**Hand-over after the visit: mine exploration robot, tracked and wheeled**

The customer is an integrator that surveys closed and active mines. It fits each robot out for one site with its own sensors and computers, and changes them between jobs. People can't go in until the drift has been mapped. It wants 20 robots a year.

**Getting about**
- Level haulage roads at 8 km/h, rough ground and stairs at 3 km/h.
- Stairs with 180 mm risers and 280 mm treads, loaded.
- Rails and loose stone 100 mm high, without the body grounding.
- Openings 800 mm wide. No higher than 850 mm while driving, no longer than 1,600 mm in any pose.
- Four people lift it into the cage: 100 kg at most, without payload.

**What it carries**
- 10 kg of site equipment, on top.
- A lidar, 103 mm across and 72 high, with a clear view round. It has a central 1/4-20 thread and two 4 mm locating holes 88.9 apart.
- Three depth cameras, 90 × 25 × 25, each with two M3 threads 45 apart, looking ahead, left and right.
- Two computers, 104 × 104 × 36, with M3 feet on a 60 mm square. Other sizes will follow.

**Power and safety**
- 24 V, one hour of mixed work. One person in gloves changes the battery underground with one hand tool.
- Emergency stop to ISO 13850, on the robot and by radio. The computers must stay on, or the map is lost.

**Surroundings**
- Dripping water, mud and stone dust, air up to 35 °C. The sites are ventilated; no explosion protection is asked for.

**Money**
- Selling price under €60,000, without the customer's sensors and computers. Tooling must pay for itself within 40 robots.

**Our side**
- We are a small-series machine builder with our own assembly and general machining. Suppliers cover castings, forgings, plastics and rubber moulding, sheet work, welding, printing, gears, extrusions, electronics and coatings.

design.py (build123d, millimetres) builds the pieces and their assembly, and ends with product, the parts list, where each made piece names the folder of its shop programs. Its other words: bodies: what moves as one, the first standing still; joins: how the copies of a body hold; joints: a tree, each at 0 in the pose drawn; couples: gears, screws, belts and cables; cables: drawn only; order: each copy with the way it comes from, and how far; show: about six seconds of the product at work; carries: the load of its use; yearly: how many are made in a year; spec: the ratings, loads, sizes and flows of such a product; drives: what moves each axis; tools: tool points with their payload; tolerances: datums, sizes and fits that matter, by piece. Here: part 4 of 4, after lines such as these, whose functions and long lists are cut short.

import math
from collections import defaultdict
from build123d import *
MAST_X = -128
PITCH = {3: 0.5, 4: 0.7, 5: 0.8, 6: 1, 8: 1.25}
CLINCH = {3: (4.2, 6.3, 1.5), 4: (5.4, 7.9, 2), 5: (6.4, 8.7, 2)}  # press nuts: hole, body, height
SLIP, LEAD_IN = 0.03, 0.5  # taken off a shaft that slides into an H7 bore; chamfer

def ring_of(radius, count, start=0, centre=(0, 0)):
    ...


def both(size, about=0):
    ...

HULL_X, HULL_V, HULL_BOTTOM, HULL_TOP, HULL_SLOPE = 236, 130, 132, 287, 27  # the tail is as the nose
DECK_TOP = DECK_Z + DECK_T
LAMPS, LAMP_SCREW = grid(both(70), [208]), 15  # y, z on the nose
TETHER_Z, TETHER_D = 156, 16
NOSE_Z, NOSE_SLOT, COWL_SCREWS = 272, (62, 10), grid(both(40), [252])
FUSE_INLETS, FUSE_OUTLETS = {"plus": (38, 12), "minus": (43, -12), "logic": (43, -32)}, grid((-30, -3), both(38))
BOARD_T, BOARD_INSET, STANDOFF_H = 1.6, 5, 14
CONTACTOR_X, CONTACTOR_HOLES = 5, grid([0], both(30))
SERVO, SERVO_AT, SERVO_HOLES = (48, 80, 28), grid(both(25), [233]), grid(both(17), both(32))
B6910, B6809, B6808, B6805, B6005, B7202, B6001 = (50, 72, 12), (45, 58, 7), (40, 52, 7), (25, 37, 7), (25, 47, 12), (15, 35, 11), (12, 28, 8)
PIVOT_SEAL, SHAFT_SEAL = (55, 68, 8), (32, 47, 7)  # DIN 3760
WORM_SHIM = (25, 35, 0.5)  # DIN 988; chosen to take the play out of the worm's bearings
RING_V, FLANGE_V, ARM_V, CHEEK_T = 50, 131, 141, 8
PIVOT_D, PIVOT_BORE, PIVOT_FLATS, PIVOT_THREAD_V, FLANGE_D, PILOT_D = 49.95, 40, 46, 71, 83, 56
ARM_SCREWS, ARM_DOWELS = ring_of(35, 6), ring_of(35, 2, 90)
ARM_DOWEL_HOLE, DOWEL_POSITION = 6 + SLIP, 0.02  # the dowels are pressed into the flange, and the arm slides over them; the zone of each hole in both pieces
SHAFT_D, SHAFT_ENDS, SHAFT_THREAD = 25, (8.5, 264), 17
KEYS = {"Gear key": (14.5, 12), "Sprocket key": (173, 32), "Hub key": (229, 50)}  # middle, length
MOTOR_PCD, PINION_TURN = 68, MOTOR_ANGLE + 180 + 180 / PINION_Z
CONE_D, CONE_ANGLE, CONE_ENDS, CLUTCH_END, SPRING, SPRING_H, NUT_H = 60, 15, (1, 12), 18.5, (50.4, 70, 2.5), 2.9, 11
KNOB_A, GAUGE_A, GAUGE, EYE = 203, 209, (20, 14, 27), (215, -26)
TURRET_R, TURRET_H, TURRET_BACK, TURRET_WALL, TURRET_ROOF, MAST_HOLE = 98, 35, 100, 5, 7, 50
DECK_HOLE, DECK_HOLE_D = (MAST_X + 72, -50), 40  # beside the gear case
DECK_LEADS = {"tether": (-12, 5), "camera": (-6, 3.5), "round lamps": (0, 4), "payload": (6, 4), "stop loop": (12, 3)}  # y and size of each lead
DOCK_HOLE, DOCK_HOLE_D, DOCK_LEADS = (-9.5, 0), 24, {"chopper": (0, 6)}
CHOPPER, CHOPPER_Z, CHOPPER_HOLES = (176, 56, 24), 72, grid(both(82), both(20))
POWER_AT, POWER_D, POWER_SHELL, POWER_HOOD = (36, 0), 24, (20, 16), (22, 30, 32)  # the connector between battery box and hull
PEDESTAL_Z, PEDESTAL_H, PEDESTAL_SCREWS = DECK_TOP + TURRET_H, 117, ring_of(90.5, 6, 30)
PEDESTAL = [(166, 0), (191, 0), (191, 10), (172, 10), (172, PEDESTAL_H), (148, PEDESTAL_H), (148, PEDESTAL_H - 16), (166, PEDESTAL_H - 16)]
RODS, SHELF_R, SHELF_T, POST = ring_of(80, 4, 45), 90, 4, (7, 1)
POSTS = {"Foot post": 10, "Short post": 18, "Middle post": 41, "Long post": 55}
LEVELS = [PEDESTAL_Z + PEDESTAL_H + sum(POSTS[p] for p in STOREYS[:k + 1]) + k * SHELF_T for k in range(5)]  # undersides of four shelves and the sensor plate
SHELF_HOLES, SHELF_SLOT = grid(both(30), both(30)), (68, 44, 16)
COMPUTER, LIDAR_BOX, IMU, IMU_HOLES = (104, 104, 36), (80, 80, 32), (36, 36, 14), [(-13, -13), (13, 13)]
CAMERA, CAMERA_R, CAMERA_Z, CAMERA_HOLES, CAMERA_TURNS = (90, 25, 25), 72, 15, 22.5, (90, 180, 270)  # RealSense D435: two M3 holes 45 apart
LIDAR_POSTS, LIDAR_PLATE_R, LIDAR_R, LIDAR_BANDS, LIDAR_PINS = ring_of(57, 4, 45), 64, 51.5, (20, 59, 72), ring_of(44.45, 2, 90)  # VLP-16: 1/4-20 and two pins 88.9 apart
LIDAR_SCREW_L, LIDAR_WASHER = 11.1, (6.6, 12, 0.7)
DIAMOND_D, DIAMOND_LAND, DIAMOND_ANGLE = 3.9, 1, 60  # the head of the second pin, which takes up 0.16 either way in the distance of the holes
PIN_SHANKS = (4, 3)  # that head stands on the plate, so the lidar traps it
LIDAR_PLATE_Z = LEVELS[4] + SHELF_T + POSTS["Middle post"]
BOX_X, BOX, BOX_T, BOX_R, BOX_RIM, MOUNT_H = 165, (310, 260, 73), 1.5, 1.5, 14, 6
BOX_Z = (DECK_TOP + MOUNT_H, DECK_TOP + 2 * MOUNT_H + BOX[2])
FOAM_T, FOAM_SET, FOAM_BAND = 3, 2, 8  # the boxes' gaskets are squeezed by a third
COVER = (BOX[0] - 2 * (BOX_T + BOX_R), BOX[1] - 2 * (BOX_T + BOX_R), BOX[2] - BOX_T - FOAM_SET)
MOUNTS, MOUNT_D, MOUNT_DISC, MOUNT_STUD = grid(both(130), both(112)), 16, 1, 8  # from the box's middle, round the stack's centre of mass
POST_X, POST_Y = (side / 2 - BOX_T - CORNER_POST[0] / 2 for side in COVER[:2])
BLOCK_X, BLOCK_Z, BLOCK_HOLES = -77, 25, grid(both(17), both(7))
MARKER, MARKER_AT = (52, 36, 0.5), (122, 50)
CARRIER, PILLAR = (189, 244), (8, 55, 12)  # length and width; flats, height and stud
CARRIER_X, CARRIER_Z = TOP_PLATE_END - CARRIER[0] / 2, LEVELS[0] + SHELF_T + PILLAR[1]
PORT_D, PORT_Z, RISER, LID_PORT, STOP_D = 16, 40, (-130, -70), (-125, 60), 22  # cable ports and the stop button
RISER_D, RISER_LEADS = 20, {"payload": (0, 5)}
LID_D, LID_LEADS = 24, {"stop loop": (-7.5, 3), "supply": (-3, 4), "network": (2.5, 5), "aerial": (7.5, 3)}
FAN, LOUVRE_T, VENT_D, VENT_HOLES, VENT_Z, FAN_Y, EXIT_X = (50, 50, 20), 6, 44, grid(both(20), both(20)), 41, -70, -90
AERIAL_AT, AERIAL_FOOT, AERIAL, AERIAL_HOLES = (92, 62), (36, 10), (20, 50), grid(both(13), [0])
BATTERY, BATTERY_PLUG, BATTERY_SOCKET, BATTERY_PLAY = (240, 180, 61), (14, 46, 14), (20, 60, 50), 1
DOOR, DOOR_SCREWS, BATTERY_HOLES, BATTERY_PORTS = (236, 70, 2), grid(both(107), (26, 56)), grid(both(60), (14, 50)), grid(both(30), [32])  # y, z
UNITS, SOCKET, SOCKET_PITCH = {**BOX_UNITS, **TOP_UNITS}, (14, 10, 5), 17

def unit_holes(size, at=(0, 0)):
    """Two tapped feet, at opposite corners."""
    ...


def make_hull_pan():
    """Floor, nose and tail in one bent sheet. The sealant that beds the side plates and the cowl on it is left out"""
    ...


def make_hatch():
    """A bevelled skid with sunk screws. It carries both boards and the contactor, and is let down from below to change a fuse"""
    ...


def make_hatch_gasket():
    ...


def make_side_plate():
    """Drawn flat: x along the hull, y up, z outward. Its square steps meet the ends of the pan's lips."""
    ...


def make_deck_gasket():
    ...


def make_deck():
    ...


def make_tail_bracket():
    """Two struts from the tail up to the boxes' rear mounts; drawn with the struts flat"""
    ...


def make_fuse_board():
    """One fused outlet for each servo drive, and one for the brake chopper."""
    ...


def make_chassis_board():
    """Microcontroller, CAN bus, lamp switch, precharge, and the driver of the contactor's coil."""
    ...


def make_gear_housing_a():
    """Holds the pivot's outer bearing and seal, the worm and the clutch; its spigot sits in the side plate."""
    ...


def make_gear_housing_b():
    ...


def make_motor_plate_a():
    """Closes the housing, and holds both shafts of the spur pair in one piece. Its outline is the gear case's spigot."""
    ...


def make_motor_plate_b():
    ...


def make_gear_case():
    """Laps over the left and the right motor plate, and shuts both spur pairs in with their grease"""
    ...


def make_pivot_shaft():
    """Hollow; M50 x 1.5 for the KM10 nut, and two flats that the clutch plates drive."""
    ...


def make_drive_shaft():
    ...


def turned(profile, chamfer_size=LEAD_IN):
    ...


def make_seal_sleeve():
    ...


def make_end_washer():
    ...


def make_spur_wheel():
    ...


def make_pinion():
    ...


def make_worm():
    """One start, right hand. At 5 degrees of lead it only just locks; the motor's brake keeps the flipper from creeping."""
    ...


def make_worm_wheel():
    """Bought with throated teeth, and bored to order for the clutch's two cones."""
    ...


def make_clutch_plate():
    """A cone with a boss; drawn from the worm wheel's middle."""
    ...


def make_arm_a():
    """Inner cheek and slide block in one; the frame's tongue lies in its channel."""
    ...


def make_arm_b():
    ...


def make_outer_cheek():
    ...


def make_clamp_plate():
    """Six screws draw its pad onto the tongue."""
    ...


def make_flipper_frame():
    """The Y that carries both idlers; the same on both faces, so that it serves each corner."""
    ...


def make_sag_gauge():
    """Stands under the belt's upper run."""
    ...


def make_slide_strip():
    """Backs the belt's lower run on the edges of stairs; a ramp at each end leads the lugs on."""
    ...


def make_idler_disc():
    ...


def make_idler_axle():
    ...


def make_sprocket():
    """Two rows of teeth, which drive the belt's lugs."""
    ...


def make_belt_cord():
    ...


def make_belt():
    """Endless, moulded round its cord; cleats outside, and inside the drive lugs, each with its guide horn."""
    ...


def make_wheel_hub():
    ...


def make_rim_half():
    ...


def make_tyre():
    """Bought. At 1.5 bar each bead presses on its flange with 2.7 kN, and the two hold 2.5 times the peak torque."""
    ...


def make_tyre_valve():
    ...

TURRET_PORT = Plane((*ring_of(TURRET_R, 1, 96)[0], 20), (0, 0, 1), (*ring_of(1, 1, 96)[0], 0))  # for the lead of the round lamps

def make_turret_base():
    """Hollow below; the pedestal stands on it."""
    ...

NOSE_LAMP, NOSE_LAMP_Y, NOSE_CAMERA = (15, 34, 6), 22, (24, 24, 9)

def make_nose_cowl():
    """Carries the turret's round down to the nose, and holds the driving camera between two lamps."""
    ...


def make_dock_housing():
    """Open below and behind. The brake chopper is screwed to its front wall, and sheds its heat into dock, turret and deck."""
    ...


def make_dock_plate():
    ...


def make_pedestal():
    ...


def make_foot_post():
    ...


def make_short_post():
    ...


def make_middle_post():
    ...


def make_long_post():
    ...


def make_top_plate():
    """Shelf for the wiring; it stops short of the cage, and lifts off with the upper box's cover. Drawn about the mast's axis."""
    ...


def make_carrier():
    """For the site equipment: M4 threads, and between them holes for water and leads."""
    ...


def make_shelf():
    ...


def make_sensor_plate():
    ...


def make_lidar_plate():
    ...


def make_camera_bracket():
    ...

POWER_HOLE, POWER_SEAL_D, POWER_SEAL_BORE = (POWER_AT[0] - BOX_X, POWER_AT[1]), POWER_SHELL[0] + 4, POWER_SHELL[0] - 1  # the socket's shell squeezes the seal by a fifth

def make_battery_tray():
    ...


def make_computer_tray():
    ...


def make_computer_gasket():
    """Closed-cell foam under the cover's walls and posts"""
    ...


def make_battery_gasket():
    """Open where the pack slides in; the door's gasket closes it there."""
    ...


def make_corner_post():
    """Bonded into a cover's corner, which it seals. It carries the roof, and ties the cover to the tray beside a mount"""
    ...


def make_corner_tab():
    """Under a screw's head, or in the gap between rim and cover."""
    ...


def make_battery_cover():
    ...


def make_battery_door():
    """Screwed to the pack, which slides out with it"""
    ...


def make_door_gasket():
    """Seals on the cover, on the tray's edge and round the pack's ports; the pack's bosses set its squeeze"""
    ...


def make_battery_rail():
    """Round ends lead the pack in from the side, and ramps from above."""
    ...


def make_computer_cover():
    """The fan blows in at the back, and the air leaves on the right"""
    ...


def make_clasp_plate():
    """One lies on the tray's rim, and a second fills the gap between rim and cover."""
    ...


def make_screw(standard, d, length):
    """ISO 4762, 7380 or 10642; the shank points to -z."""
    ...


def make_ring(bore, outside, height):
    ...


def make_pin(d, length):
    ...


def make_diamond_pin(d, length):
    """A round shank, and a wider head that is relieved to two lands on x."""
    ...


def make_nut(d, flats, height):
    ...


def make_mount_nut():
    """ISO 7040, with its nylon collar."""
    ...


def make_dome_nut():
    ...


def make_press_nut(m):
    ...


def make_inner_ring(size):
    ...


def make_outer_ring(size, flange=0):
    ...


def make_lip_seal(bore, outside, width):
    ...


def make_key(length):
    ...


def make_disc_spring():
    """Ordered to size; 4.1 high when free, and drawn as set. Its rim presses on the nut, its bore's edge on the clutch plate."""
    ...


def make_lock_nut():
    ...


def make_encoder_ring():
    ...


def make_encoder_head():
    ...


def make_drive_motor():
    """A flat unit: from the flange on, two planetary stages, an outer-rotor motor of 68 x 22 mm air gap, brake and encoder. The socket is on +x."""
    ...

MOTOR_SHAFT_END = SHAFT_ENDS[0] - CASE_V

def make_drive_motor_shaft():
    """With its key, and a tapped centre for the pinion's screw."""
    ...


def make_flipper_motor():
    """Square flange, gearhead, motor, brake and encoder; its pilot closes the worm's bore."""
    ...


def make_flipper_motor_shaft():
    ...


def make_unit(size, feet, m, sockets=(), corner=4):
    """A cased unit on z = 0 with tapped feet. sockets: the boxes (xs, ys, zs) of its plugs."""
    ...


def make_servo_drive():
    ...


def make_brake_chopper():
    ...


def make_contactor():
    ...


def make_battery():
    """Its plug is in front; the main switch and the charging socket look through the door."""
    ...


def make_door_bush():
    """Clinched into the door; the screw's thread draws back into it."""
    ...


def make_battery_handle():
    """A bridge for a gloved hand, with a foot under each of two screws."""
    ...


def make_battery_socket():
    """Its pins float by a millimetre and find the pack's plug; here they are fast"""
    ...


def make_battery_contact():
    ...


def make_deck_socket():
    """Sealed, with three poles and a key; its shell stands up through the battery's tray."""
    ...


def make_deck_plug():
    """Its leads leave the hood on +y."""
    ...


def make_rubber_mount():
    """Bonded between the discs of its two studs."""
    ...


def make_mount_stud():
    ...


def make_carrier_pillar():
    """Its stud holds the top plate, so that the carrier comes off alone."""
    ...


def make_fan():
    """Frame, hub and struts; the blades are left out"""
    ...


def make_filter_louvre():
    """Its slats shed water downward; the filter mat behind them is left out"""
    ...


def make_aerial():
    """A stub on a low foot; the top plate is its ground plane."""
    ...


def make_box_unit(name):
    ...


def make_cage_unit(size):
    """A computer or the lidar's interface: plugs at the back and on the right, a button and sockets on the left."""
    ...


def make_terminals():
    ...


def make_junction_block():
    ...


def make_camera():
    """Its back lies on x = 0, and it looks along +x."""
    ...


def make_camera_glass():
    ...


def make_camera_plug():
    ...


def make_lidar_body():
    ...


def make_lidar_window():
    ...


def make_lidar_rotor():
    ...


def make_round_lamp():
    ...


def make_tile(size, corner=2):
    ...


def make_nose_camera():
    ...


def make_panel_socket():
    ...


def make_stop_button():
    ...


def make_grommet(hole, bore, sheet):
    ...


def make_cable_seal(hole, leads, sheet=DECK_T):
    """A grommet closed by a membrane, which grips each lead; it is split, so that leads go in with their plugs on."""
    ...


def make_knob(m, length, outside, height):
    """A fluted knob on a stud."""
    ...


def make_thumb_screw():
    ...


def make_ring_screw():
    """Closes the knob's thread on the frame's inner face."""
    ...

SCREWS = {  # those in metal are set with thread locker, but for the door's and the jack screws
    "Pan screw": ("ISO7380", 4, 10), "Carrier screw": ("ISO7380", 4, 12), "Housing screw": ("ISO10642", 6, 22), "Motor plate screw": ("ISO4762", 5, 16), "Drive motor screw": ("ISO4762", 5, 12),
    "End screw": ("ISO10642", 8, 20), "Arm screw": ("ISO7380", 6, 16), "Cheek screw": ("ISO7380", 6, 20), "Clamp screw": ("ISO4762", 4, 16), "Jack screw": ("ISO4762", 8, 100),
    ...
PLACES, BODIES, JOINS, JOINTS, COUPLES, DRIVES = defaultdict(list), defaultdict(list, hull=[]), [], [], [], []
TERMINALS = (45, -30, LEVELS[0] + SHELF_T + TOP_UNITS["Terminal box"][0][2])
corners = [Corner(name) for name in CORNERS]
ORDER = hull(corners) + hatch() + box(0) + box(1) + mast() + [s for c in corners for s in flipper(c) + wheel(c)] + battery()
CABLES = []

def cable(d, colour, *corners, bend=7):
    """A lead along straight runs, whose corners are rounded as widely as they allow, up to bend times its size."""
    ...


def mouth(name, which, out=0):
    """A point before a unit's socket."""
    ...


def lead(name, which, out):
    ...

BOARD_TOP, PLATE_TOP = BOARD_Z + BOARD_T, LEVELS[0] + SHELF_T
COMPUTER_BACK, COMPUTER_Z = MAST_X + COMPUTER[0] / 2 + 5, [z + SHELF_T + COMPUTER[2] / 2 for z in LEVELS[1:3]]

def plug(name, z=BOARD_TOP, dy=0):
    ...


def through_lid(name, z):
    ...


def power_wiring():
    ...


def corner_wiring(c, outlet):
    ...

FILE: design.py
def hull_wiring():
    power_wiring()
    for c, outlet in zip(corners, FUSE_OUTLETS):
        corner_wiring(c, outlet)
    for name, s in (("left lamp", -1), ("right lamp", 1)):
        y = s * NOSE_LAMP_Y
        cable(3, "black", (NOSE_LAMP[2] - HULL_X - 9, y, NOSE_Z), (-208, y, NOSE_Z), (-196, s * 84, 280), (0, s * 84, 280), (7, s * 72, 204), (7, s * 70, 184), (9, s * 40, 184), (46, s * 8, 178), (75, s * 8, 170),
              plug(name, 160), plug(name))
    deck = lambda name, z, dx=0: (DECK_HOLE[0] + dx, DECK_HOLE[1] + DECK_LEADS[name][0], z)
    size = lambda name: DECK_LEADS[name][1]
    from_board = lambda name, y, z: [plug(name), plug(name, z), (70, y, z), (50, y, z + 4), (29, y, 205), (29, y, 272), deck(name, 274, 36), deck(name, 274)]
    port, gap = TURRET_PORT.origin + Vector(MAST_X, 0, DECK_TOP), PLATE_TOP + 9
    mast = lambda name, dx, y, z=306: [deck(name, z), (MAST_X + dx, y, z), (MAST_X + dx, y, gap)]
    cable(size("round lamps"), "blue", *from_board("round lamps", -27, 166), deck("round lamps", 306), (-76, -50, 306), (-100, -44, 298), (-124, 10, 298), port - TURRET_PORT.z_dir * 50,
          port + TURRET_PORT.z_dir * 26, (-196, 108, 304), (-HULL_X - 12, 82, 262), (-HULL_X - 5, LAMPS[1][0] + 7, LAMPS[1][1] + 22), (-HULL_X - 3, LAMPS[1][0] + 7, LAMPS[1][1] + 7))
    cable(3, "black", (-HULL_X - 3, LAMPS[1][0] - 10.5, LAMPS[1][1]), (-HULL_X - 3, LAMPS[0][0] + 10.5, LAMPS[0][1]))
    cable(size("tether"), "blue", (14 - HULL_X, 0, TETHER_Z), (-190, 0, TETHER_Z), (-150, -55, 150), (-110, -59, 150), (0, -59, 150), (0, -59, 274), deck("tether", 274), *mast("tether", 0, -14, 313), (-40, -50, gap),
          (5, -62, gap + 8), (90, -62, gap), *lead("Power hub", "tether", 28)[::-1], bend=3.2)
    cable(size("payload"), "black", *from_board("payload", -21, 159), *mast("payload", 8, -4), (-25, -37, gap), (-25, -37, COMPUTER_Z[0]), (COMPUTER_BACK, -37, COMPUTER_Z[0]))
    cable(size("camera"), "black", (NOSE_CAMERA[2] - HULL_X - 9, 0, NOSE_Z), (-205, 0, NOSE_Z + 1), (-175, -56, 279), (-100, -56, 277), deck("camera", 277), *mast("camera", -6, -2, 312), (-25, 37, gap),
          (-25, 37, COMPUTER_Z[0]), (COMPUTER_BACK, 37, COMPUTER_Z[0]))
    button, inside = BOX_X + COVER[0] / 2 - 36, BOX_Z[1] + 58
    cable(size("stop loop"), "yellow", *from_board("stop loop", -15, 164), *mast("stop loop", 6, 10), (-45, 45, gap), through_lid("stop loop", gap + 4), through_lid("stop loop", inside), (250, 8, inside),
          (262, 0, BOX_Z[1] + PORT_Z), (button, 0, BOX_Z[1] + PORT_Z))

def box_wiring():
    low, high, wall_y = BOX_Z[0], BOX_Z[1], BOX_T + 12 - COVER[1] / 2
    block_x, riser = BOX_X + BLOCK_X, (BOX_X + RISER[0], RISER[1])
    link = lambda d, colour, a, b: cable(d, colour, *lead(*a), *lead(*b)[::-1])
    cable(5, "red", (block_x - 18, -BATTERY_SOCKET[1] / 2, low + 25), (block_x - 18, wall_y, low + 25))
    cable(5, "red", (block_x - 23, wall_y - 4, low + 25), (riser[0], wall_y - 4, low + 25), (*riser, low + 25), (*riser, high + 25), (riser[0], wall_y - 4, high + 25), (block_x - 23, wall_y - 4, high + 25))
    inlet = lead("Converter", "input", 30)
    cable(5, "red", (inlet[0].X, wall_y - 6, high + BLOCK_Z + 12), (inlet[0].X, wall_y - 6, high + 56), inlet[1] + (0, 0, 38), *inlet[::-1])
    cable(3, "red", mouth("Converter", "switch"), mouth("Network switch", "power"))
    link(3, "red", ("Converter", "radio", 36), ("Mesh radio", "power", 34))
    link(4, "red", ("Converter", "vision", 24), ("Vision computer", "power", 18))
    link(5, "blue", ("Network switch", "radio", 18), ("Mesh radio", "network", 20))
    vision = lead("Network switch", "vision", 20)
    cable(4, "blue", *vision, vision[1] + (30, -8, 10), mouth("Vision computer", "network", 24) + (-30, 8, 10), *lead("Vision computer", "network", 24)[::-1])
    fan = lead("Converter", "fan", 14)
    cable(3, "black", *fan, fan[1] + (0, 0, 40), (305, -20, high + 55), (305, FAN_Y + FAN[0] / 2, high + 55))
    cable(3, "yellow", *lead("Mesh radio", "relay", 22), (290, 0, high + 16), (290, 0, high + PORT_Z - 10))
    cable(4, "orange", *lead("Converter", "supply", 36), (40, 20, high + 30), through_lid("supply", high + 40), through_lid("supply", PLATE_TOP + 23), *lead("Terminal box", "supply", 10)[::-1])
    cable(5, "blue", *lead("Network switch", "network", 18), (46, 26, high + 16), through_lid("network", high + 20), through_lid("network", PLATE_TOP + 62), (92, 40, PLATE_TOP + 62),
          *lead("Power hub", "network", 22)[::-1])
    coax = lead("Mesh radio", "aerial", 20)
    cable(3, "black", *coax, coax[1] + (0, 0, 32), through_lid("aerial", high + 48), through_lid("aerial", PLATE_TOP + 16), (AERIAL_AT[0] - 26, AERIAL_AT[1], PLATE_TOP + 5),
          (AERIAL_AT[0] - AERIAL_FOOT[0] / 2, AERIAL_AT[1], PLATE_TOP + 5), bend=5)


def mast_wiring():
    plate, back, nuc, (tx, ty, tz) = PLATE_TOP, COMPUTER_BACK, COMPUTER_Z, TERMINALS
    for k, x in enumerate((-15, -5, 5, 15)):
        cable(2.5, "orange", (tx + x, ty, tz + 7), (tx + x, ty, tz + 26 + 3 * (k % 2)), (tx + x + 30, ty - 14, tz + 22 + 4 * k), (104 + 4 * k, -50 - 3 * k, plate + 14 + 2 * k), *lead("Power hub", k, 10 + 4 * k)[::-1])
    box_back, box_z, eye = MAST_X + LIDAR_BOX[0] / 2 + 5, LEVELS[3] + SHELF_T + LIDAR_BOX[2] / 2, LEVELS[4] + SHELF_T + CAMERA_Z
    cable(4, "black", *lead("Terminal box", "lower computer", 24), (-40, -22, nuc[0]), (back, -22, nuc[0]))
    cable(4, "black", *lead("Terminal box", "upper computer", 28), (-22, 0, nuc[1]), (back, 0, nuc[1]))
    cable(3, "black", *lead("Terminal box", "lidar", 14), (-2, 12, box_z), (box_back, 22, box_z))
    cable(5, "blue", (back, 0, nuc[0]), (-28, 0, nuc[0] + 8), (-12, -48, nuc[0] + 26), (10, -70, plate + 16), (95, -74, plate + 6), *lead("Power hub", "computer", 36)[::-1])
    cable(5, "yellow", (MAST_X - 20, LIDAR_BOX[1] / 2 + 5, box_z), (MAST_X - 20, 76, box_z + 4), (MAST_X - 52, 96, box_z - 10), (MAST_X - 52, 98, nuc[1] + 6), (MAST_X - 20, 84, nuc[1]), (MAST_X - 20, COMPUTER[1] / 2 + 5, nuc[1]))
    cable(4, "yellow", (MAST_X + 20, COMPUTER[1] / 2, nuc[1]), (MAST_X + 20, 100, nuc[1]), (MAST_X - 20, 102, nuc[0]), (MAST_X - 20, COMPUTER[1] / 2 + 5, nuc[0]))
    lidar_z = LIDAR_PLATE_Z + SHELF_T + 10
    coil = [(x, y, plate + 8 + 6 * k + (10 if y > 0 else 0)) for k in range(3) for x, y in ((296 - 2 * k, -74), (298 - 2 * k, 24), (240 + 2 * k, 22), (238 + 2 * k, -70))]
    cable(6, "black", (MAST_X + LIDAR_R + 12, 0, lidar_z), (-34, 0, lidar_z), (4, -34, eye - 15), (8, -52, plate + 70), (50, -84, plate + 8), (150, -88, plate + 6), *coil,
          (170, -92, plate + 22), (60, -92, plate + 16), (-4, -60, plate + 70), (-12, -22, box_z), (box_back, -22, box_z))
    tip, plug_r = CAMERA[0] / 2 + 24, CAMERA_R + 9
    cable(4, "black", (MAST_X + tip, -plug_r, eye), (-34, -plug_r, eye), (-14, -72, eye - 50), (-20, -60, nuc[1] + 4), (-44, -22, nuc[1]), (back, -22, nuc[1]))
    cable(4, "black", (MAST_X + tip, plug_r, eye), (-30, plug_r, eye), (6, 20, eye - 20), (6, 22, nuc[1]), (back, 22, nuc[1]))
    cable(4, "black", (MAST_X - plug_r, tip, eye), (MAST_X - plug_r, tip + 14, eye), (MAST_X - 50, 108, eye - 4), (-40, 104, eye - 22), (-10, 40, eye - 50), (-10, 22, nuc[0]), (back, 22, nuc[0]))
    cable(3, "black", (MAST_X + IMU[0] / 2, 0, eye - 8), (-28, 0, eye - 8), (-14, -30, eye - 40), (-30, -66, nuc[1] + 24), (-95, -72, nuc[1] + 26), (-110, -72, nuc[1] + 6), (-110, 6 - COMPUTER[1] / 2, nuc[1] + 6))


hull_wiring()
box_wiring()
mast_wiring()


def copies(name, piece):
    return [place * piece for place in PLACES[name]]


if __name__ == "__main__":
    assembly = Compound(children=[
        *copies("Hull pan", make_hull_pan()),  # Hull pan
        *copies("Nose cowl", make_nose_cowl()),  # Nose cowl
        *copies("Nose lamp", make_tile(NOSE_LAMP)),  # Nose lamp
        *copies("Nose camera", make_nose_camera()),  # Nose camera
        *copies("Press nut M4", make_press_nut(4)),  # Press nut M4
        *copies("Panel socket", make_panel_socket()),  # Panel socket
        *copies("Socket nut", make_nut(TETHER_D, 19, 3)),  # Socket nut
        *copies("Round lamp", make_round_lamp()),  # Round lamp
        *copies("Small screw", make_screw(*SCREWS["Small screw"])),  # Small screw
        *copies("Side plate", make_side_plate()),  # Side plate
        *copies("Gear housing b", make_gear_housing_b()),  # Gear housing b
        *copies("Motor plate b", make_motor_plate_b()),  # Motor plate b
        *copies("Pivot shaft", make_pivot_shaft()),  # Pivot shaft
        *copies("Drive shaft", make_drive_shaft()),  # Drive shaft
        *copies("Worm", make_worm()),  # Worm
        *copies("Worm wheel", make_worm_wheel()),  # Worm wheel
        *copies("Spur wheel", make_spur_wheel()),  # Spur wheel
        *copies("Pinion", make_pinion()),  # Pinion
        *copies("Flipper motor", make_flipper_motor()),  # Flipper motor
        *copies("Flipper motor shaft", make_flipper_motor_shaft()),  # Flipper motor shaft
        *copies("Drive motor", make_drive_motor()),  # Drive motor
        *copies("Drive motor shaft", make_drive_motor_shaft()),  # Drive motor shaft
        *copies("Clutch plate", make_clutch_plate()),  # Clutch plate
        *copies("Disc spring", make_disc_spring()),  # Disc spring
        *copies("Lock nut", make_lock_nut()),  # Lock nut
        *copies("Inner pivot bearing inner ring", make_inner_ring(B6809)),  # Inner pivot bearing inner ring
        *copies("Inner pivot bearing outer ring", make_outer_ring(B6809)),  # Inner pivot bearing outer ring
        *copies("Drive motor screw", make_screw(*SCREWS["Drive motor screw"])),  # Drive motor screw
        *copies("Outer pivot bearing inner ring", make_inner_ring(B6910)),  # Outer pivot bearing inner ring
        *copies("Outer pivot bearing outer ring", make_outer_ring(B6910)),  # Outer pivot bearing outer ring
        *copies("Worm bearing inner ring", make_inner_ring(B7202)),  # Worm bearing inner ring
        *copies("Worm bearing outer ring", make_outer_ring(B7202)),  # Worm bearing outer ring
        *copies("Pivot seal", make_lip_seal(*PIVOT_SEAL)),  # Pivot seal
        *copies("Worm shim", make_ring(*WORM_SHIM)),  # Worm shim
        *copies("Motor plate screw", make_screw(*SCREWS["Motor plate screw"])),  # Motor plate screw
        *copies("Encoder ring", make_encoder_ring()),  # Encoder ring
        *copies("Small dowel", make_pin(4, 16)),  # Small dowel
        *copies("Inner shaft bearing inner ring", make_inner_ring(B6805)),  # Inner shaft bearing inner ring
        *copies("Inner shaft bearing outer ring", make_outer_ring(B6805)),  # Inner shaft bearing outer ring
        *copies("Outer shaft bearing inner ring", make_inner_ring(B6005)),  # Outer shaft bearing inner ring
        *copies("Outer shaft bearing outer ring", make_outer_ring(B6005)),  # Outer shaft bearing outer ring
        *copies("Seal sleeve", make_seal_sleeve()),  # Seal sleeve
        *copies("Shaft seal", make_lip_seal(*SHAFT_SEAL)),  # Shaft seal
        *copies("Gear key", make_key(KEYS["Gear key"][1])),  # Gear key
        *copies("End washer", make_end_washer()),  # End washer
        *copies("End screw", make_screw(*SCREWS["End screw"])),  # End screw
        *copies("Encoder head", make_encoder_head()),  # Encoder head
        *copies("Unit screw", make_screw(*SCREWS["Unit screw"])),  # Unit screw
        *copies("Dowel", make_pin(6, 16)),  # Dowel
        *copies("Housing screw", make_screw(*SCREWS["Housing screw"])),  # Housing screw
        *copies("Gear housing a", make_gear_housing_a()),  # Gear housing a
        *copies("Motor plate a", make_motor_plate_a()),  # Motor plate a
        *copies("Gear case", make_gear_case()),  # Gear case
        *copies("Servo drive", make_servo_drive()),  # Servo drive
        *copies("Pan screw", make_screw(*SCREWS["Pan screw"])),  # Pan screw
        *copies("Tail bracket", make_tail_bracket()),  # Tail bracket
        *copies("Tail screw", make_screw(*SCREWS["Tail screw"])),  # Tail screw
        *copies("Deck", make_deck()),  # Deck
        *copies("Press nut M5", make_press_nut(5)),  # Press nut M5
        *copies("Deck seal", make_cable_seal(DECK_HOLE_D, DECK_LEADS)),  # Deck seal
        *copies("Dock seal", make_cable_seal(DOCK_HOLE_D, DOCK_LEADS)),  # Dock seal
        *copies("Deck socket", make_deck_socket()),  # Deck socket
        *copies("Deck nut", make_nut(POWER_D, 30, 4)),  # Deck nut
        *copies("Deck plug", make_deck_plug()),  # Deck plug
        *copies("Turret base", make_turret_base()),  # Turret base
        *copies("Dock housing", make_dock_housing()),  # Dock housing
        *copies("Brake chopper", make_brake_chopper()),  # Brake chopper
        *copies("Chopper screw", make_screw(*SCREWS["Chopper screw"])),  # Chopper screw
        *copies("Turret screw", make_screw(*SCREWS["Turret screw"])),  # Turret screw
        *copies("Dock plate", make_dock_plate()),  # Dock plate
        *copies("Deck gasket", make_deck_gasket()),  # Deck gasket
        *copies("Hatch", make_hatch()),  # Hatch
        *copies("Standoff", make_ring(3, CLINCH[3][0], STANDOFF_H)),  # Standoff
        *copies("Fuse board", make_fuse_board()),  # Fuse board
        *copies("Chassis board", make_chassis_board()),  # Chassis board
        *copies("Contactor", make_contactor()),  # Contactor
        *copies("Hatch gasket", make_hatch_gasket()),  # Hatch gasket
        *copies("Hatch screw", make_screw(*SCREWS["Hatch screw"])),  # Hatch screw
        *copies("Battery tray", make_battery_tray()),  # Battery tray
        *copies("Battery cover", make_battery_cover()),  # Battery cover
        *copies("Battery gasket", make_battery_gasket()),  # Battery gasket
        *copies("Corner post", make_corner_post()),  # Corner post
        *copies("Corner tab", make_corner_tab()),  # Corner tab
        *copies("Box screw", make_screw(*SCREWS["Box screw"])),  # Box screw
        *copies("Press nut M3", make_press_nut(3)),  # Press nut M3
        *copies("Junction block", make_junction_block()),  # Junction block
        *copies("Marker", make_tile(MARKER)),  # Marker
        *copies("Clasp plate", make_clasp_plate()),  # Clasp plate
        *copies("Battery contact", make_battery_contact()),  # Battery contact
        *copies("Battery rail", make_battery_rail()),  # Battery rail
        *copies("Battery socket", make_battery_socket()),  # Battery socket
        *copies("Grommet", make_cable_seal(RISER_D, RISER_LEADS, BOX_T)),  # Grommet
        *copies("Floor seal", make_grommet(POWER_SEAL_D, POWER_SEAL_BORE, BOX_T)),  # Floor seal
        *copies("Lid seal", make_cable_seal(LID_D, LID_LEADS, BOX_T)),  # Lid seal
        *copies("Rubber mount", make_rubber_mount()),  # Rubber mount
        *copies("Mount stud", make_mount_stud()),  # Mount stud
        *copies("Mount nut", make_mount_nut()),  # Mount nut
        *copies("Computer tray", make_computer_tray()),  # Computer tray
        *copies("Computer cover", make_computer_cover()),  # Computer cover
        *copies("Computer gasket", make_computer_gasket()),  # Computer gasket
        *copies("Fan", make_fan()),  # Fan
        *copies("Filter louvre", make_filter_louvre()),  # Filter louvre
        *copies("Converter", make_box_unit("Converter")),  # Converter
        *copies("Network switch", make_box_unit("Network switch")),  # Network switch
        *copies("Mesh radio", make_box_unit("Mesh radio")),  # Mesh radio
        *copies("Vision computer", make_box_unit("Vision computer")),  # Vision computer
        *copies("Stop button", make_stop_button()),  # Stop button
        *copies("Button nut", make_nut(STOP_D, 27, 4)),  # Button nut
        *copies("Pedestal", make_pedestal()),  # Pedestal
        *copies("Clamp screw", make_screw(*SCREWS["Clamp screw"])),  # Clamp screw
        *copies("Cage rod", turned([(0, -200), (4, -200), (4, 0), (0, 0)], 0.4)),  # Cage rod
        *copies("Plate spacer", make_ring(4.3, 10, 4)),  # Plate spacer
        *copies("Top plate", make_top_plate()),  # Top plate
        *copies("Power hub", make_box_unit("Power hub")),  # Power hub
        *copies("Terminal box", make_box_unit("Terminal box")),  # Terminal box
        *copies("Terminals", make_terminals()),  # Terminals
        *copies("Aerial", make_aerial()),  # Aerial
        *copies("Carrier pillar", make_carrier_pillar()),  # Carrier pillar
        *copies("Carrier", make_carrier()),  # Carrier
        *copies("Carrier screw", make_screw(*SCREWS["Carrier screw"])),  # Carrier screw
        *copies("Shelf", make_shelf()),  # Shelf
        *copies("Mast grommet", make_grommet(MAST_HOLE, MAST_HOLE - 4, SHELF_T)),  # Mast grommet
        *copies("Computer", make_cage_unit(COMPUTER)),  # Computer
        *copies("Lidar interface", make_cage_unit(LIDAR_BOX)),  # Lidar interface
        *copies("Sensor plate", make_sensor_plate()),  # Sensor plate
        *copies("Inertial unit", make_unit(IMU, IMU_HOLES, 3)),  # Inertial unit
        *copies("Camera", make_camera()),  # Camera
        *copies("Camera glass", make_camera_glass()),  # Camera glass
        *copies("Camera bracket", make_camera_bracket()),  # Camera bracket
        *copies("Camera plug", make_camera_plug()),  # Camera plug
        *copies("Camera screw", make_screw(*SCREWS["Camera screw"])),  # Camera screw
        *copies("Bracket screw", make_screw(*SCREWS["Bracket screw"])),  # Bracket screw
        *copies("Foot post", make_foot_post()),  # Foot post
        *copies("Short post", make_short_post()),  # Short post
        *copies("Middle post", make_middle_post()),  # Middle post
        *copies("Long post", make_long_post()),  # Long post
        *copies("Lidar plate", make_lidar_plate()),  # Lidar plate
        *copies("Lidar body", make_lidar_body()),  # Lidar body
        *copies("Lidar window", make_lidar_window()),  # Lidar window
        *copies("Lidar rotor", make_lidar_rotor()),  # Lidar rotor
        *copies("Lidar pin", make_pin(PIN_SHANKS[0], 8)),  # Lidar pin
        *copies("Lidar diamond pin", make_diamond_pin(PIN_SHANKS[1], 8)),  # Lidar diamond pin
        *copies("Lidar washer", make_ring(*LIDAR_WASHER)),  # Lidar washer
        *copies("Lidar screw", make_screw("ISO4762", 6.35, LIDAR_SCREW_L)),  # Lidar screw
        *copies("Dome nut", make_dome_nut()),  # Dome nut
        *copies("Lidar post screw", make_screw(*SCREWS["Lidar post screw"])),  # Lidar post screw
        *copies("Arm b", make_arm_b()),  # Arm b
        *copies("Flipper frame", make_flipper_frame()),  # Flipper frame
        *copies("Sprocket", make_sprocket()),  # Sprocket
        *copies("Belt", make_belt()),  # Belt
        *copies("Belt cord", make_belt_cord()),  # Belt cord
        *copies("Outer cheek", make_outer_cheek()),  # Outer cheek
        *copies("Idler axle", make_idler_axle()),  # Idler axle
        *copies("Idler bearing inner ring", make_inner_ring(B6001)),  # Idler bearing inner ring
        *copies("Idler bearing outer ring", make_outer_ring(B6001, 30.5)),  # Idler bearing outer ring
        *copies("Idler disc", make_idler_disc()),  # Idler disc
        *copies("Idler screw", make_screw(*SCREWS["Idler screw"])),  # Idler screw
        *copies("Slide strip", make_slide_strip()),  # Slide strip
        *copies("Strip screw", make_screw(*SCREWS["Strip screw"])),  # Strip screw
        *copies("Sag gauge", make_sag_gauge()),  # Sag gauge
        *copies("Thumb screw", make_thumb_screw()),  # Thumb screw
        *copies("Jack screw", make_screw(*SCREWS["Jack screw"])),  # Jack screw
        *copies("Lock knob", make_knob(6, 8, 30, 12)),  # Lock knob
        *copies("Ring screw", make_ring_screw()),  # Ring screw
        *copies("Arm screw", make_screw(*SCREWS["Arm screw"])),  # Arm screw
        *copies("Sprocket key", make_key(KEYS["Sprocket key"][1])),  # Sprocket key
        *copies("Cheek bearing inner ring", make_inner_ring(B6808)),  # Cheek bearing inner ring
        *copies("Cheek bearing outer ring", make_outer_ring(B6808)),  # Cheek bearing outer ring
        *copies("Cheek screw", make_screw(*SCREWS["Cheek screw"])),  # Cheek screw
        *copies("Clamp plate", make_clamp_plate()),  # Clamp plate
        *copies("Tyre", make_tyre()),  # Tyre
        *copies("Rim half", make_rim_half()),  # Rim half
        *copies("Tyre valve", make_tyre_valve()),  # Tyre valve
        *copies("Wheel hub", make_wheel_hub()),  # Wheel hub
        *copies("Rim screw", make_screw(*SCREWS["Rim screw"])),  # Rim screw
        *copies("Hub key", make_key(KEYS["Hub key"][1])),  # Hub key
        *copies("Arm a", make_arm_a()),  # Arm a
        *copies("Battery", make_battery()),  # Battery
        *copies("Battery door", make_battery_door()),  # Battery door
        *copies("Door gasket", make_door_gasket()),  # Door gasket
        *copies("Door bush", make_door_bush()),  # Door bush
        *copies("Battery handle", make_battery_handle()),  # Battery handle
        *copies("Handle screw", make_screw(*SCREWS["Handle screw"])),  # Handle screw
        *copies("Battery screw", make_screw(*SCREWS["Battery screw"])),  # Battery screw
        *copies("Door screw", make_screw(*SCREWS["Door screw"])),  # Door screw
    ])

AL, AL_HARD, AL_SHEET, STAINLESS = "aluminium 6061-T6", "aluminium 7075-T6", "aluminium 5052-H32", "stainless steel 304"
HULL_PAINT, OLIVE, BLACK, BRIGHT = "#35383a paint", "#989d88 paint", "#1b1b1d paint", "#857f74 aluminium"
MADE = {
    "Hull pan": (AL_SHEET, HULL_PAINT), "Side plate": (AL, HULL_PAINT), "Deck": (AL, HULL_PAINT), "Deck gasket": ("rubber EPDM", "black rubber"),
    "Hatch": (AL, HULL_PAINT), "Hatch gasket": ("rubber EPDM", "black rubber"),
    "Fuse board": ("FR4", "green plastic"), "Chassis board": ("FR4", "green plastic"),
    "Gear housing a": (AL, "aluminium"), "Gear housing b": (AL, "aluminium"), "Motor plate a": (AL, "aluminium"), "Motor plate b": (AL, "aluminium"),
    "Pivot shaft": ("alloy steel 42CrMo4", "zinc steel"), "Drive shaft": ("alloy steel 42CrMo4", "zinc steel"), "Seal sleeve": ("stainless steel 303", "stainless steel"),
    "End washer": ("stainless steel 303", "stainless steel"), "Spur wheel": ("case-hardening steel 16MnCr5", "steel"), "Pinion": ("case-hardening steel 16MnCr5", "steel"),
    "Worm": ("case-hardening steel 16MnCr5", "steel"), "Clutch plate": ("alloy steel 42CrMo4", "blackened steel"),
    "Arm a": (AL_HARD, OLIVE), "Arm b": (AL_HARD, OLIVE), "Outer cheek": (AL, OLIVE), "Clamp plate": (AL, "aluminium"), "Flipper frame": (AL_HARD, OLIVE), "Sag gauge": (AL, OLIVE),
    "Slide strip": ("acetal (POM)", "black plastic"), "Idler disc": (AL, "#777a72 paint"), "Idler axle": ("stainless steel 303", "stainless steel"), "Sprocket": (AL_HARD, "#3c3d40 paint"),
    "Belt": ("rubber NR", "#555553 rubber"), "Wheel hub": (AL, BLACK), "Rim half": (AL, BLACK),
    "Turret base": (AL, HULL_PAINT), "Nose cowl": ("PA12", "#35383a plastic"), "Dock housing": (AL, "#4a4845 paint"), "Dock plate": (AL_SHEET, "#6b6863 paint"), "Pedestal": (AL, "#666b6f paint"),
    **{name: (STAINLESS, "stainless steel") for name in POSTS},
    "Top plate": (AL, BLACK), "Carrier": (AL, BLACK), "Shelf": (AL, BLACK), "Sensor plate": (AL, BLACK), "Lidar plate": (AL, BLACK), "Camera bracket": ("PA12", "black plastic"),
    **{name: (AL_SHEET, BRIGHT) for name in ("Battery tray", "Computer tray", "Battery cover", "Computer cover", "Battery door")}, "Clasp plate": (STAINLESS, "stainless steel"),
    "Battery rail": ("acetal (POM)", "black plastic"), "Gear case": ("PA12", "black plastic"), "Tail bracket": (AL_SHEET, HULL_PAINT), "Corner post": (AL, "aluminium"),
    "Corner tab": (STAINLESS, "stainless steel"), **{name: ("foam", "black rubber") for name in ("Battery gasket", "Computer gasket", "Door gasket")}}


def thread(male, d, start, end, pitch=None):
    return {"male": male, "d": d, "pitch": pitch or PITCH[d], "from": start, "to": end}


def feet(points, d, depth=8):
    return [thread(False, d, (x, y, 0), (x, y, depth)) for x, y in points]


def unit(name, grams, finish="black plastic", material="aluminium", **more):
    return {"bought": name, "grams": grams, "finish": finish, "material": material, **more}


def steel(name, **more):
    return {"bought": name, "material": "steel", "finish": "steel", **more}


def rubber(name, **more):
    return {"bought": name, "material": "rubber NBR", "finish": "black rubber", **more}


DRIVE_MOTOR = "flat brushless gear motor 24 V, 1.25 N m at 28 A, 4700 rpm, planetary 25:1, with spring brake and encoder"
FLIPPER_MOTOR = "brushless gear motor 24 V 150 W at 3200 rpm, planetary 26:1, with spring brake and encoder"
TERMINAL_BOX, POWER_SOCKET = "fused terminal box 32 V 20 A, IP65, with sealed plugs", "four-pole blind-mate power socket 32 V 100 A"
MOUNT, VENT = "rubber-metal mount 16 x 6 with two M5 studs", "splash louvre 50 x 50 with filter mat, IP54"
CAPTIVE = "captive panel screw M4 with hexagon socket, in a bush to clinch into 2 mm sheet"
TYRE = "pneumatic tractor tyre 294 x 116 for a 4 inch rim, with tube and valve, 1.5 bar"
LIDAR, DEPTH_CAMERA = "lidar VLP-16, 12 V 8 W, with its spin motor", "depth camera D435, USB 5 V 2 W"
BEARINGS = {"Outer pivot": "sealed ball bearing 6910 C3, 50 x 72 x 12", "Inner pivot": "sealed ball bearing 6809 C3, 45 x 58 x 7", "Inner shaft": "BEARING 6805", "Outer shaft": "BEARING 6005",
            "Worm": "angular contact ball bearing 7202, 15 x 35 x 11", "Cheek": "sealed stainless ball bearing 6808 C3, 40 x 52 x 7", "Idler": "sealed stainless flanged ball bearing F6001, 12 x 28 x 8"}
BOUGHT = {
    **{name: {"bought": f"{standard} M{d}x{length}", "finish": "stainless steel"} for name, (standard, d, length) in SCREWS.items()},
    **{f"{name} bearing {ring} ring": steel(kind) for name, kind in BEARINGS.items() for ring in ("inner", "outer")},
    **{name: steel(f"parallel key DIN 6885 8 x 7 x {length}") for name, (middle, length) in KEYS.items()},
    **{f"Press nut M{m}": {"bought": f"CLINCH M{m}"} for m in CLINCH},
    "Dowel": {"bought": "ISO2338 6x16"}, "Small dowel": {"bought": "ISO2338 4x16"}, "Lidar pin": {"bought": "ISO2338 4x8"}, "Standoff": {"bought": f"STANDOFF M3x{STANDOFF_H}"},
    "Lidar diamond pin": steel(f"hardened diamond locating pin, press-fit shank {PIN_SHANKS[1]} x 4, head {DIAMOND_D} x 4"),
    "Cage rod": {"bought": "ROD M4x200", "finish": "stainless steel"}, "Dome nut": {"bought": "DIN1587 M4", "finish": "stainless steel"},
    "Carrier pillar": steel("stainless hexagon spacer 8 x 55, M4 inside, with an M4 stud 12 long",
                            threads=[thread(True, 4, (0, 0, 0), (0, 0, -PILLAR[2])), thread(False, 4, (0, 0, PILLAR[1]), (0, 0, PILLAR[1] - 12))]),
    "Plate spacer": steel("stainless spacer 4.3 x 10 x 4"), "Lidar screw": steel("socket cap screw 1/4-20 x 7/16", threads=[thread(True, 6.35, (0, 0, 0), (0, 0, -LIDAR_SCREW_L), 1.27)]),
    "Lidar washer": steel("stainless washer 6.6 x 12 x 0.7"), "Worm shim": steel("shim ring DIN 988 25 x 35 x 0.5"), "Mount nut": {"bought": "ISO7040 M5", "finish": "stainless steel"},
    "Lock nut": steel("self-locking shaft nut KM10, M50 x 1.5", threads=[thread(False, 50, (0, 0, 0), (0, 0, NUT_H), 1.5)]), "Disc spring": steel("disc spring 70 x 50.4 x 2.5, 8.1 kN at 1.2 mm"),
    "Worm wheel": {"bought": "throated worm wheel, module 2.5, 32 teeth, for a right-hand worm of 28 with one start, centrifugally cast CuSn12Ni", "material": "phosphor bronze", "finish": "bronze"},
    "Belt cord": unit("endless rubberised aramid cord ply 56 x 1, 1484 long", 100, "yellow plastic", "fabric"),
    "Pivot seal": rubber("shaft seal DIN 3760 55 x 68 x 8"), "Shaft seal": rubber("shaft seal DIN 3760 32 x 47 x 7"),
    "Rubber mount": rubber(MOUNT, material="rubber NR"), "Mount stud": steel(MOUNT, threads=[thread(True, 5, (0, 0, 0), (0, 0, -MOUNT_STUD))]),
    "Deck seal": rubber("split membrane grommet 40"), "Dock seal": rubber("split membrane grommet 24"), "Lid seal": rubber("split membrane grommet 24 for thin sheet"),
    "Grommet": rubber("split membrane grommet 20"), "Floor seal": rubber("soft grommet 19 x 24"), "Mast grommet": rubber("grommet 46 x 50"),
    "Tyre": rubber(TYRE, grams=1400, material="rubber NR", finish="#4b4b49 rubber"), "Tyre valve": rubber(TYRE),
    "Jack screw": steel("fully threaded stainless socket cap screw M8 x 100", threads=[thread(True, 8, (0, 0, 0), (0, 0, -SCREWS["Jack screw"][2]))]),
    "Thumb screw": steel("stainless tommy-bar screw M4", threads=[thread(True, 4, (0, 0, -20), (0, 0, -GAUGE[2] - 7))]),
    "Ring screw": steel("stainless plug screw M6 with pull ring", threads=[thread(True, 6, (0, 0, 0), (0, 0, -5))]),
    "Lock knob": unit("fluted knob 30 with brass-tipped M6 stud", 12, material="PA6", threads=[thread(True, 6, (0, 0, 0), (0, 0, -8))]),
    "Drive motor": unit(DRIVE_MOTOR, 1300, threads=feet(ring_of(MOTOR_PCD / 2, 4, 45), 5, 10)),
    "Drive motor shaft": steel(DRIVE_MOTOR, threads=[thread(False, 8, (0, 0, MOTOR_SHAFT_END), (0, 0, MOTOR_SHAFT_END + SHAFT_THREAD))]),
    "Flipper motor": unit(FLIPPER_MOTOR, 850), "Flipper motor shaft": steel(FLIPPER_MOTOR),
    "Encoder ring": steel("magnetic ring for an absolute encoder, 45 x 64", grams=60), "Encoder head": unit("absolute magnetic encoder read head, 5 V", 10),
    "Servo drive": unit("two-channel servo drive 24 V, 30 A, 60 A peak, with brake outputs, safe torque off, logic supply and CAN", 220, "aluminium", threads=feet(SERVO_HOLES, 4)),
    "Brake chopper": unit("brake chopper 31 V with 2.2 ohm resistor, 200 W on a heat sink, with thermal switch", 420, "aluminium", threads=feet(CHOPPER_HOLES, 3)),
    "Contactor": unit("contactor 100 A, coil 24 V 2 W", 200, material="PBT-GF30", threads=feet(CONTACTOR_HOLES, 4)),
    "Battery": unit("lithium-ion battery pack 25.2 V 30 Ah in its case, with main switch, charging socket, protection, thermistor and fuses of 80 A, 15 A and 3 A", 4600, "blue plastic", "ABS V0",
                    threads=[thread(False, 5, (BATTERY[0] / 2 + FOAM_SET, y, z - BOX_T), (BATTERY[0] / 2 - 8, y, z - BOX_T)) for y, z in BATTERY_HOLES]),
    "Battery handle": unit("bridge handle, 120 between its M5 screws", 40, material="PA6-GF30"),
    "Door bush": steel(CAPTIVE), "Door screw": steel(CAPTIVE, threads=[thread(True, 4, (0, 0, -10), (0, 0, -SCREWS["Door screw"][2]))]),
    "Battery socket": unit(POWER_SOCKET, 58, material="PBT-GF30", threads=feet(unit_holes(BATTERY_SOCKET), 3)), "Battery contact": unit(POWER_SOCKET, 4, "brass", "brass"),
    "Deck socket": unit("sealed keyed panel socket M24, 32 V, 2 x 80 A and 5 A", 40, material="PBT-GF30", threads=[thread(True, POWER_D, (0, 0, 0), (0, 0, -18), 1)]),
    "Deck plug": unit("keyed angle plug 32 V, 2 x 80 A and 5 A", 40, material="PBT-GF30"), "Deck nut": steel("panel nut M24 x 1", threads=[thread(False, POWER_D, (0, 0, 0), (0, 0, 4), 1)]),
    "Fan": unit("fan 12 V 3 W, 50 x 20, 30 m3/h, IP55", 40, material="PBT-GF30", threads=feet(VENT_HOLES, 3)), "Filter louvre": unit(VENT, 10, material="ABS"),
    "Aerial": unit("stub aerial 2.4 GHz, 3 dBi, with coaxial lead", 60, material="ASA", threads=feet(AERIAL_HOLES, 3)),
    "Junction block": unit("fused junction block 32 V 20 A", 30, material="PA6", threads=feet(BLOCK_HOLES, 3)),
    "Panel socket": unit("sealed Ethernet panel socket M16", 15, threads=[thread(True, TETHER_D, (0, 0, 0), (0, 0, -14), 1)]),
    "Socket nut": steel("panel nut M16 x 1", threads=[thread(False, TETHER_D, (0, 0, 0), (0, 0, 3), 1)]),
    "Stop button": unit("latching emergency stop switch 22 mm, 24 V 3 A", 45, "red plastic", "PA6", threads=[thread(True, STOP_D, (0, 0, 0), (0, 0, -12), 1)]),
    "Button nut": steel("panel nut M22 x 1", threads=[thread(False, STOP_D, (0, 0, 0), (0, 0, 4), 1)]),
    "Round lamp": unit("LED lamp 24 V 2 W", 12, "white plastic"), "Nose lamp": unit("LED bar lamp 24 V 2 W", 8, "white plastic"), "Nose camera": unit("driving camera, USB 5 V 1 W", 12),
    "Marker": unit("self-adhesive retroreflective marker 52 x 36", 1, "white plastic", "PET"),
    **{name: unit(kind, grams, finish, threads=feet(unit_holes(UNITS[name][0]), 3)) for name, kind, grams, finish in (
        ("Converter", "DC converter 24 V to 19 V and 12 V, 300 W", 420, "aluminium"), ("Network switch", "network switch 12 V 4 W", 250, "black plastic"),
        ("Mesh radio", "mesh radio 12 V 10 W with aerial socket and stop relay", 400, "black plastic"), ("Vision computer", "vision computer 19 V 30 W", 650, "black plastic"),
        ("Power hub", "power hub 19 V and 12 V with Ethernet switch, IP65, with sealed plugs", 220, "black plastic"), ("Terminal box", TERMINAL_BOX, 110, "black plastic"))},
    "Terminals": unit(TERMINAL_BOX, 10, "#62b04a plastic", "PA6"),
    "Computer": unit("small computer 19 V 45 W, with Ethernet, USB and CAN", 550, threads=feet(SHELF_HOLES, 3)), "Lidar interface": unit("lidar interface box 12 V", 180, threads=feet(SHELF_HOLES, 3)),
    "Inertial unit": unit("inertial measurement unit 5 V", 20, threads=feet(IMU_HOLES, 3)),
    "Camera": unit(DEPTH_CAMERA, 66, "#d8d8da paint", threads=[thread(False, 3, (0, y, 0), (5, y, 0)) for y in both(CAMERA_HOLES)]), "Camera glass": unit(DEPTH_CAMERA, 6, material="glass"),
    "Camera plug": unit("USB-C plug", 4, material="PVC"),
    "Lidar body": unit(LIDAR, 450, "#dcdde0 paint", threads=[thread(False, 6.35, (0, 0, 0), (0, 0, 8), 1.27)]), "Lidar window": unit(LIDAR, 40, "#0d1626 plastic", "PC"), "Lidar rotor": unit(LIDAR, 340)}


def all_flippers(front, rear):
    return {c.flipper: front if c.sx < 0 else rear for c in corners}


def all_wheels(left, right):
    return {c.wheel: left if c.sy < 0 else right for c in corners}


def dowel_pattern(pilot, v):
    """Arm and pivot shaft meet on datum A, and the pilot is datum B."""
    return {"general": "ISO 2768-mK", "datums": [(*ring_of(FLANGE_D / 2 - 3, 1, 30)[0], ARM_V), (*pilot, ARM_V + CHEEK_T / 2)],
            "features": [{"at": (*p, v), "size": "H7", "position": DOWEL_POSITION} for p in ARM_DOWELS]}

product = {
    "name": "Tracked and wheeled mine exploration robot",
    "yearly": 20,
    "pieces": {**{name: {"folder": name.lower().replace(" ", "_"), "material": material, "finish": finish} for name, (material, finish) in MADE.items()}, **BOUGHT},
    "bodies": BODIES, "joins": JOINS, "joints": JOINTS, "couples": COUPLES, "drives": DRIVES, "cables": CABLES, "order": ORDER,
    "tolerances": {"Pivot shaft": dowel_pattern(((PILOT_D - SLIP) / 2, 0), (FLANGE_V + ARM_V) / 2), **{f"Arm {hand}": dowel_pattern((PILOT_D / 2, 0), ARM_V + CHEEK_T / 2) for hand in "ab"}},
    "tools": [{"on": "Carrier-1", "at": [CARRIER_X, 0, CARRIER_Z + SHELF_T], "payload_kg": 10}],
    "carries": [{"on": ["Carrier-1"], "newtons": 100}],
    "show": [
        {"move": {**all_wheels(360, 360), "lidar": 720}, "seconds": 1.2, "steady": True},
        {"move": {**all_flippers(60, 0), **all_wheels(540, 540), "lidar": 1440}, "seconds": 1.3},
        {"move": {**all_flippers(95, 95), **all_wheels(720, 720), "lidar": 2160}, "seconds": 1.3},
        {"move": {**all_wheels(1080, 360), "lidar": 2880}, "seconds": 1.2},
        {"move": {**all_flippers(0, 0), "lidar": 3600}, "seconds": 1.5}],
    "spec": {"grams": 84500, "size": [1416, 676, 745], "volts": 24, "run_hours": 1},
}
product["pieces"]["Pivot shaft"]["threads"] = [thread(True, 50, (0, 0, RING_V), (0, 0, PIVOT_THREAD_V), 1.5)]
product["pieces"]["Pedestal"]["threads"] = [thread(False, 4, (x, y, PEDESTAL_H), (x, y, PEDESTAL[-1][1])) for x, y in RODS]
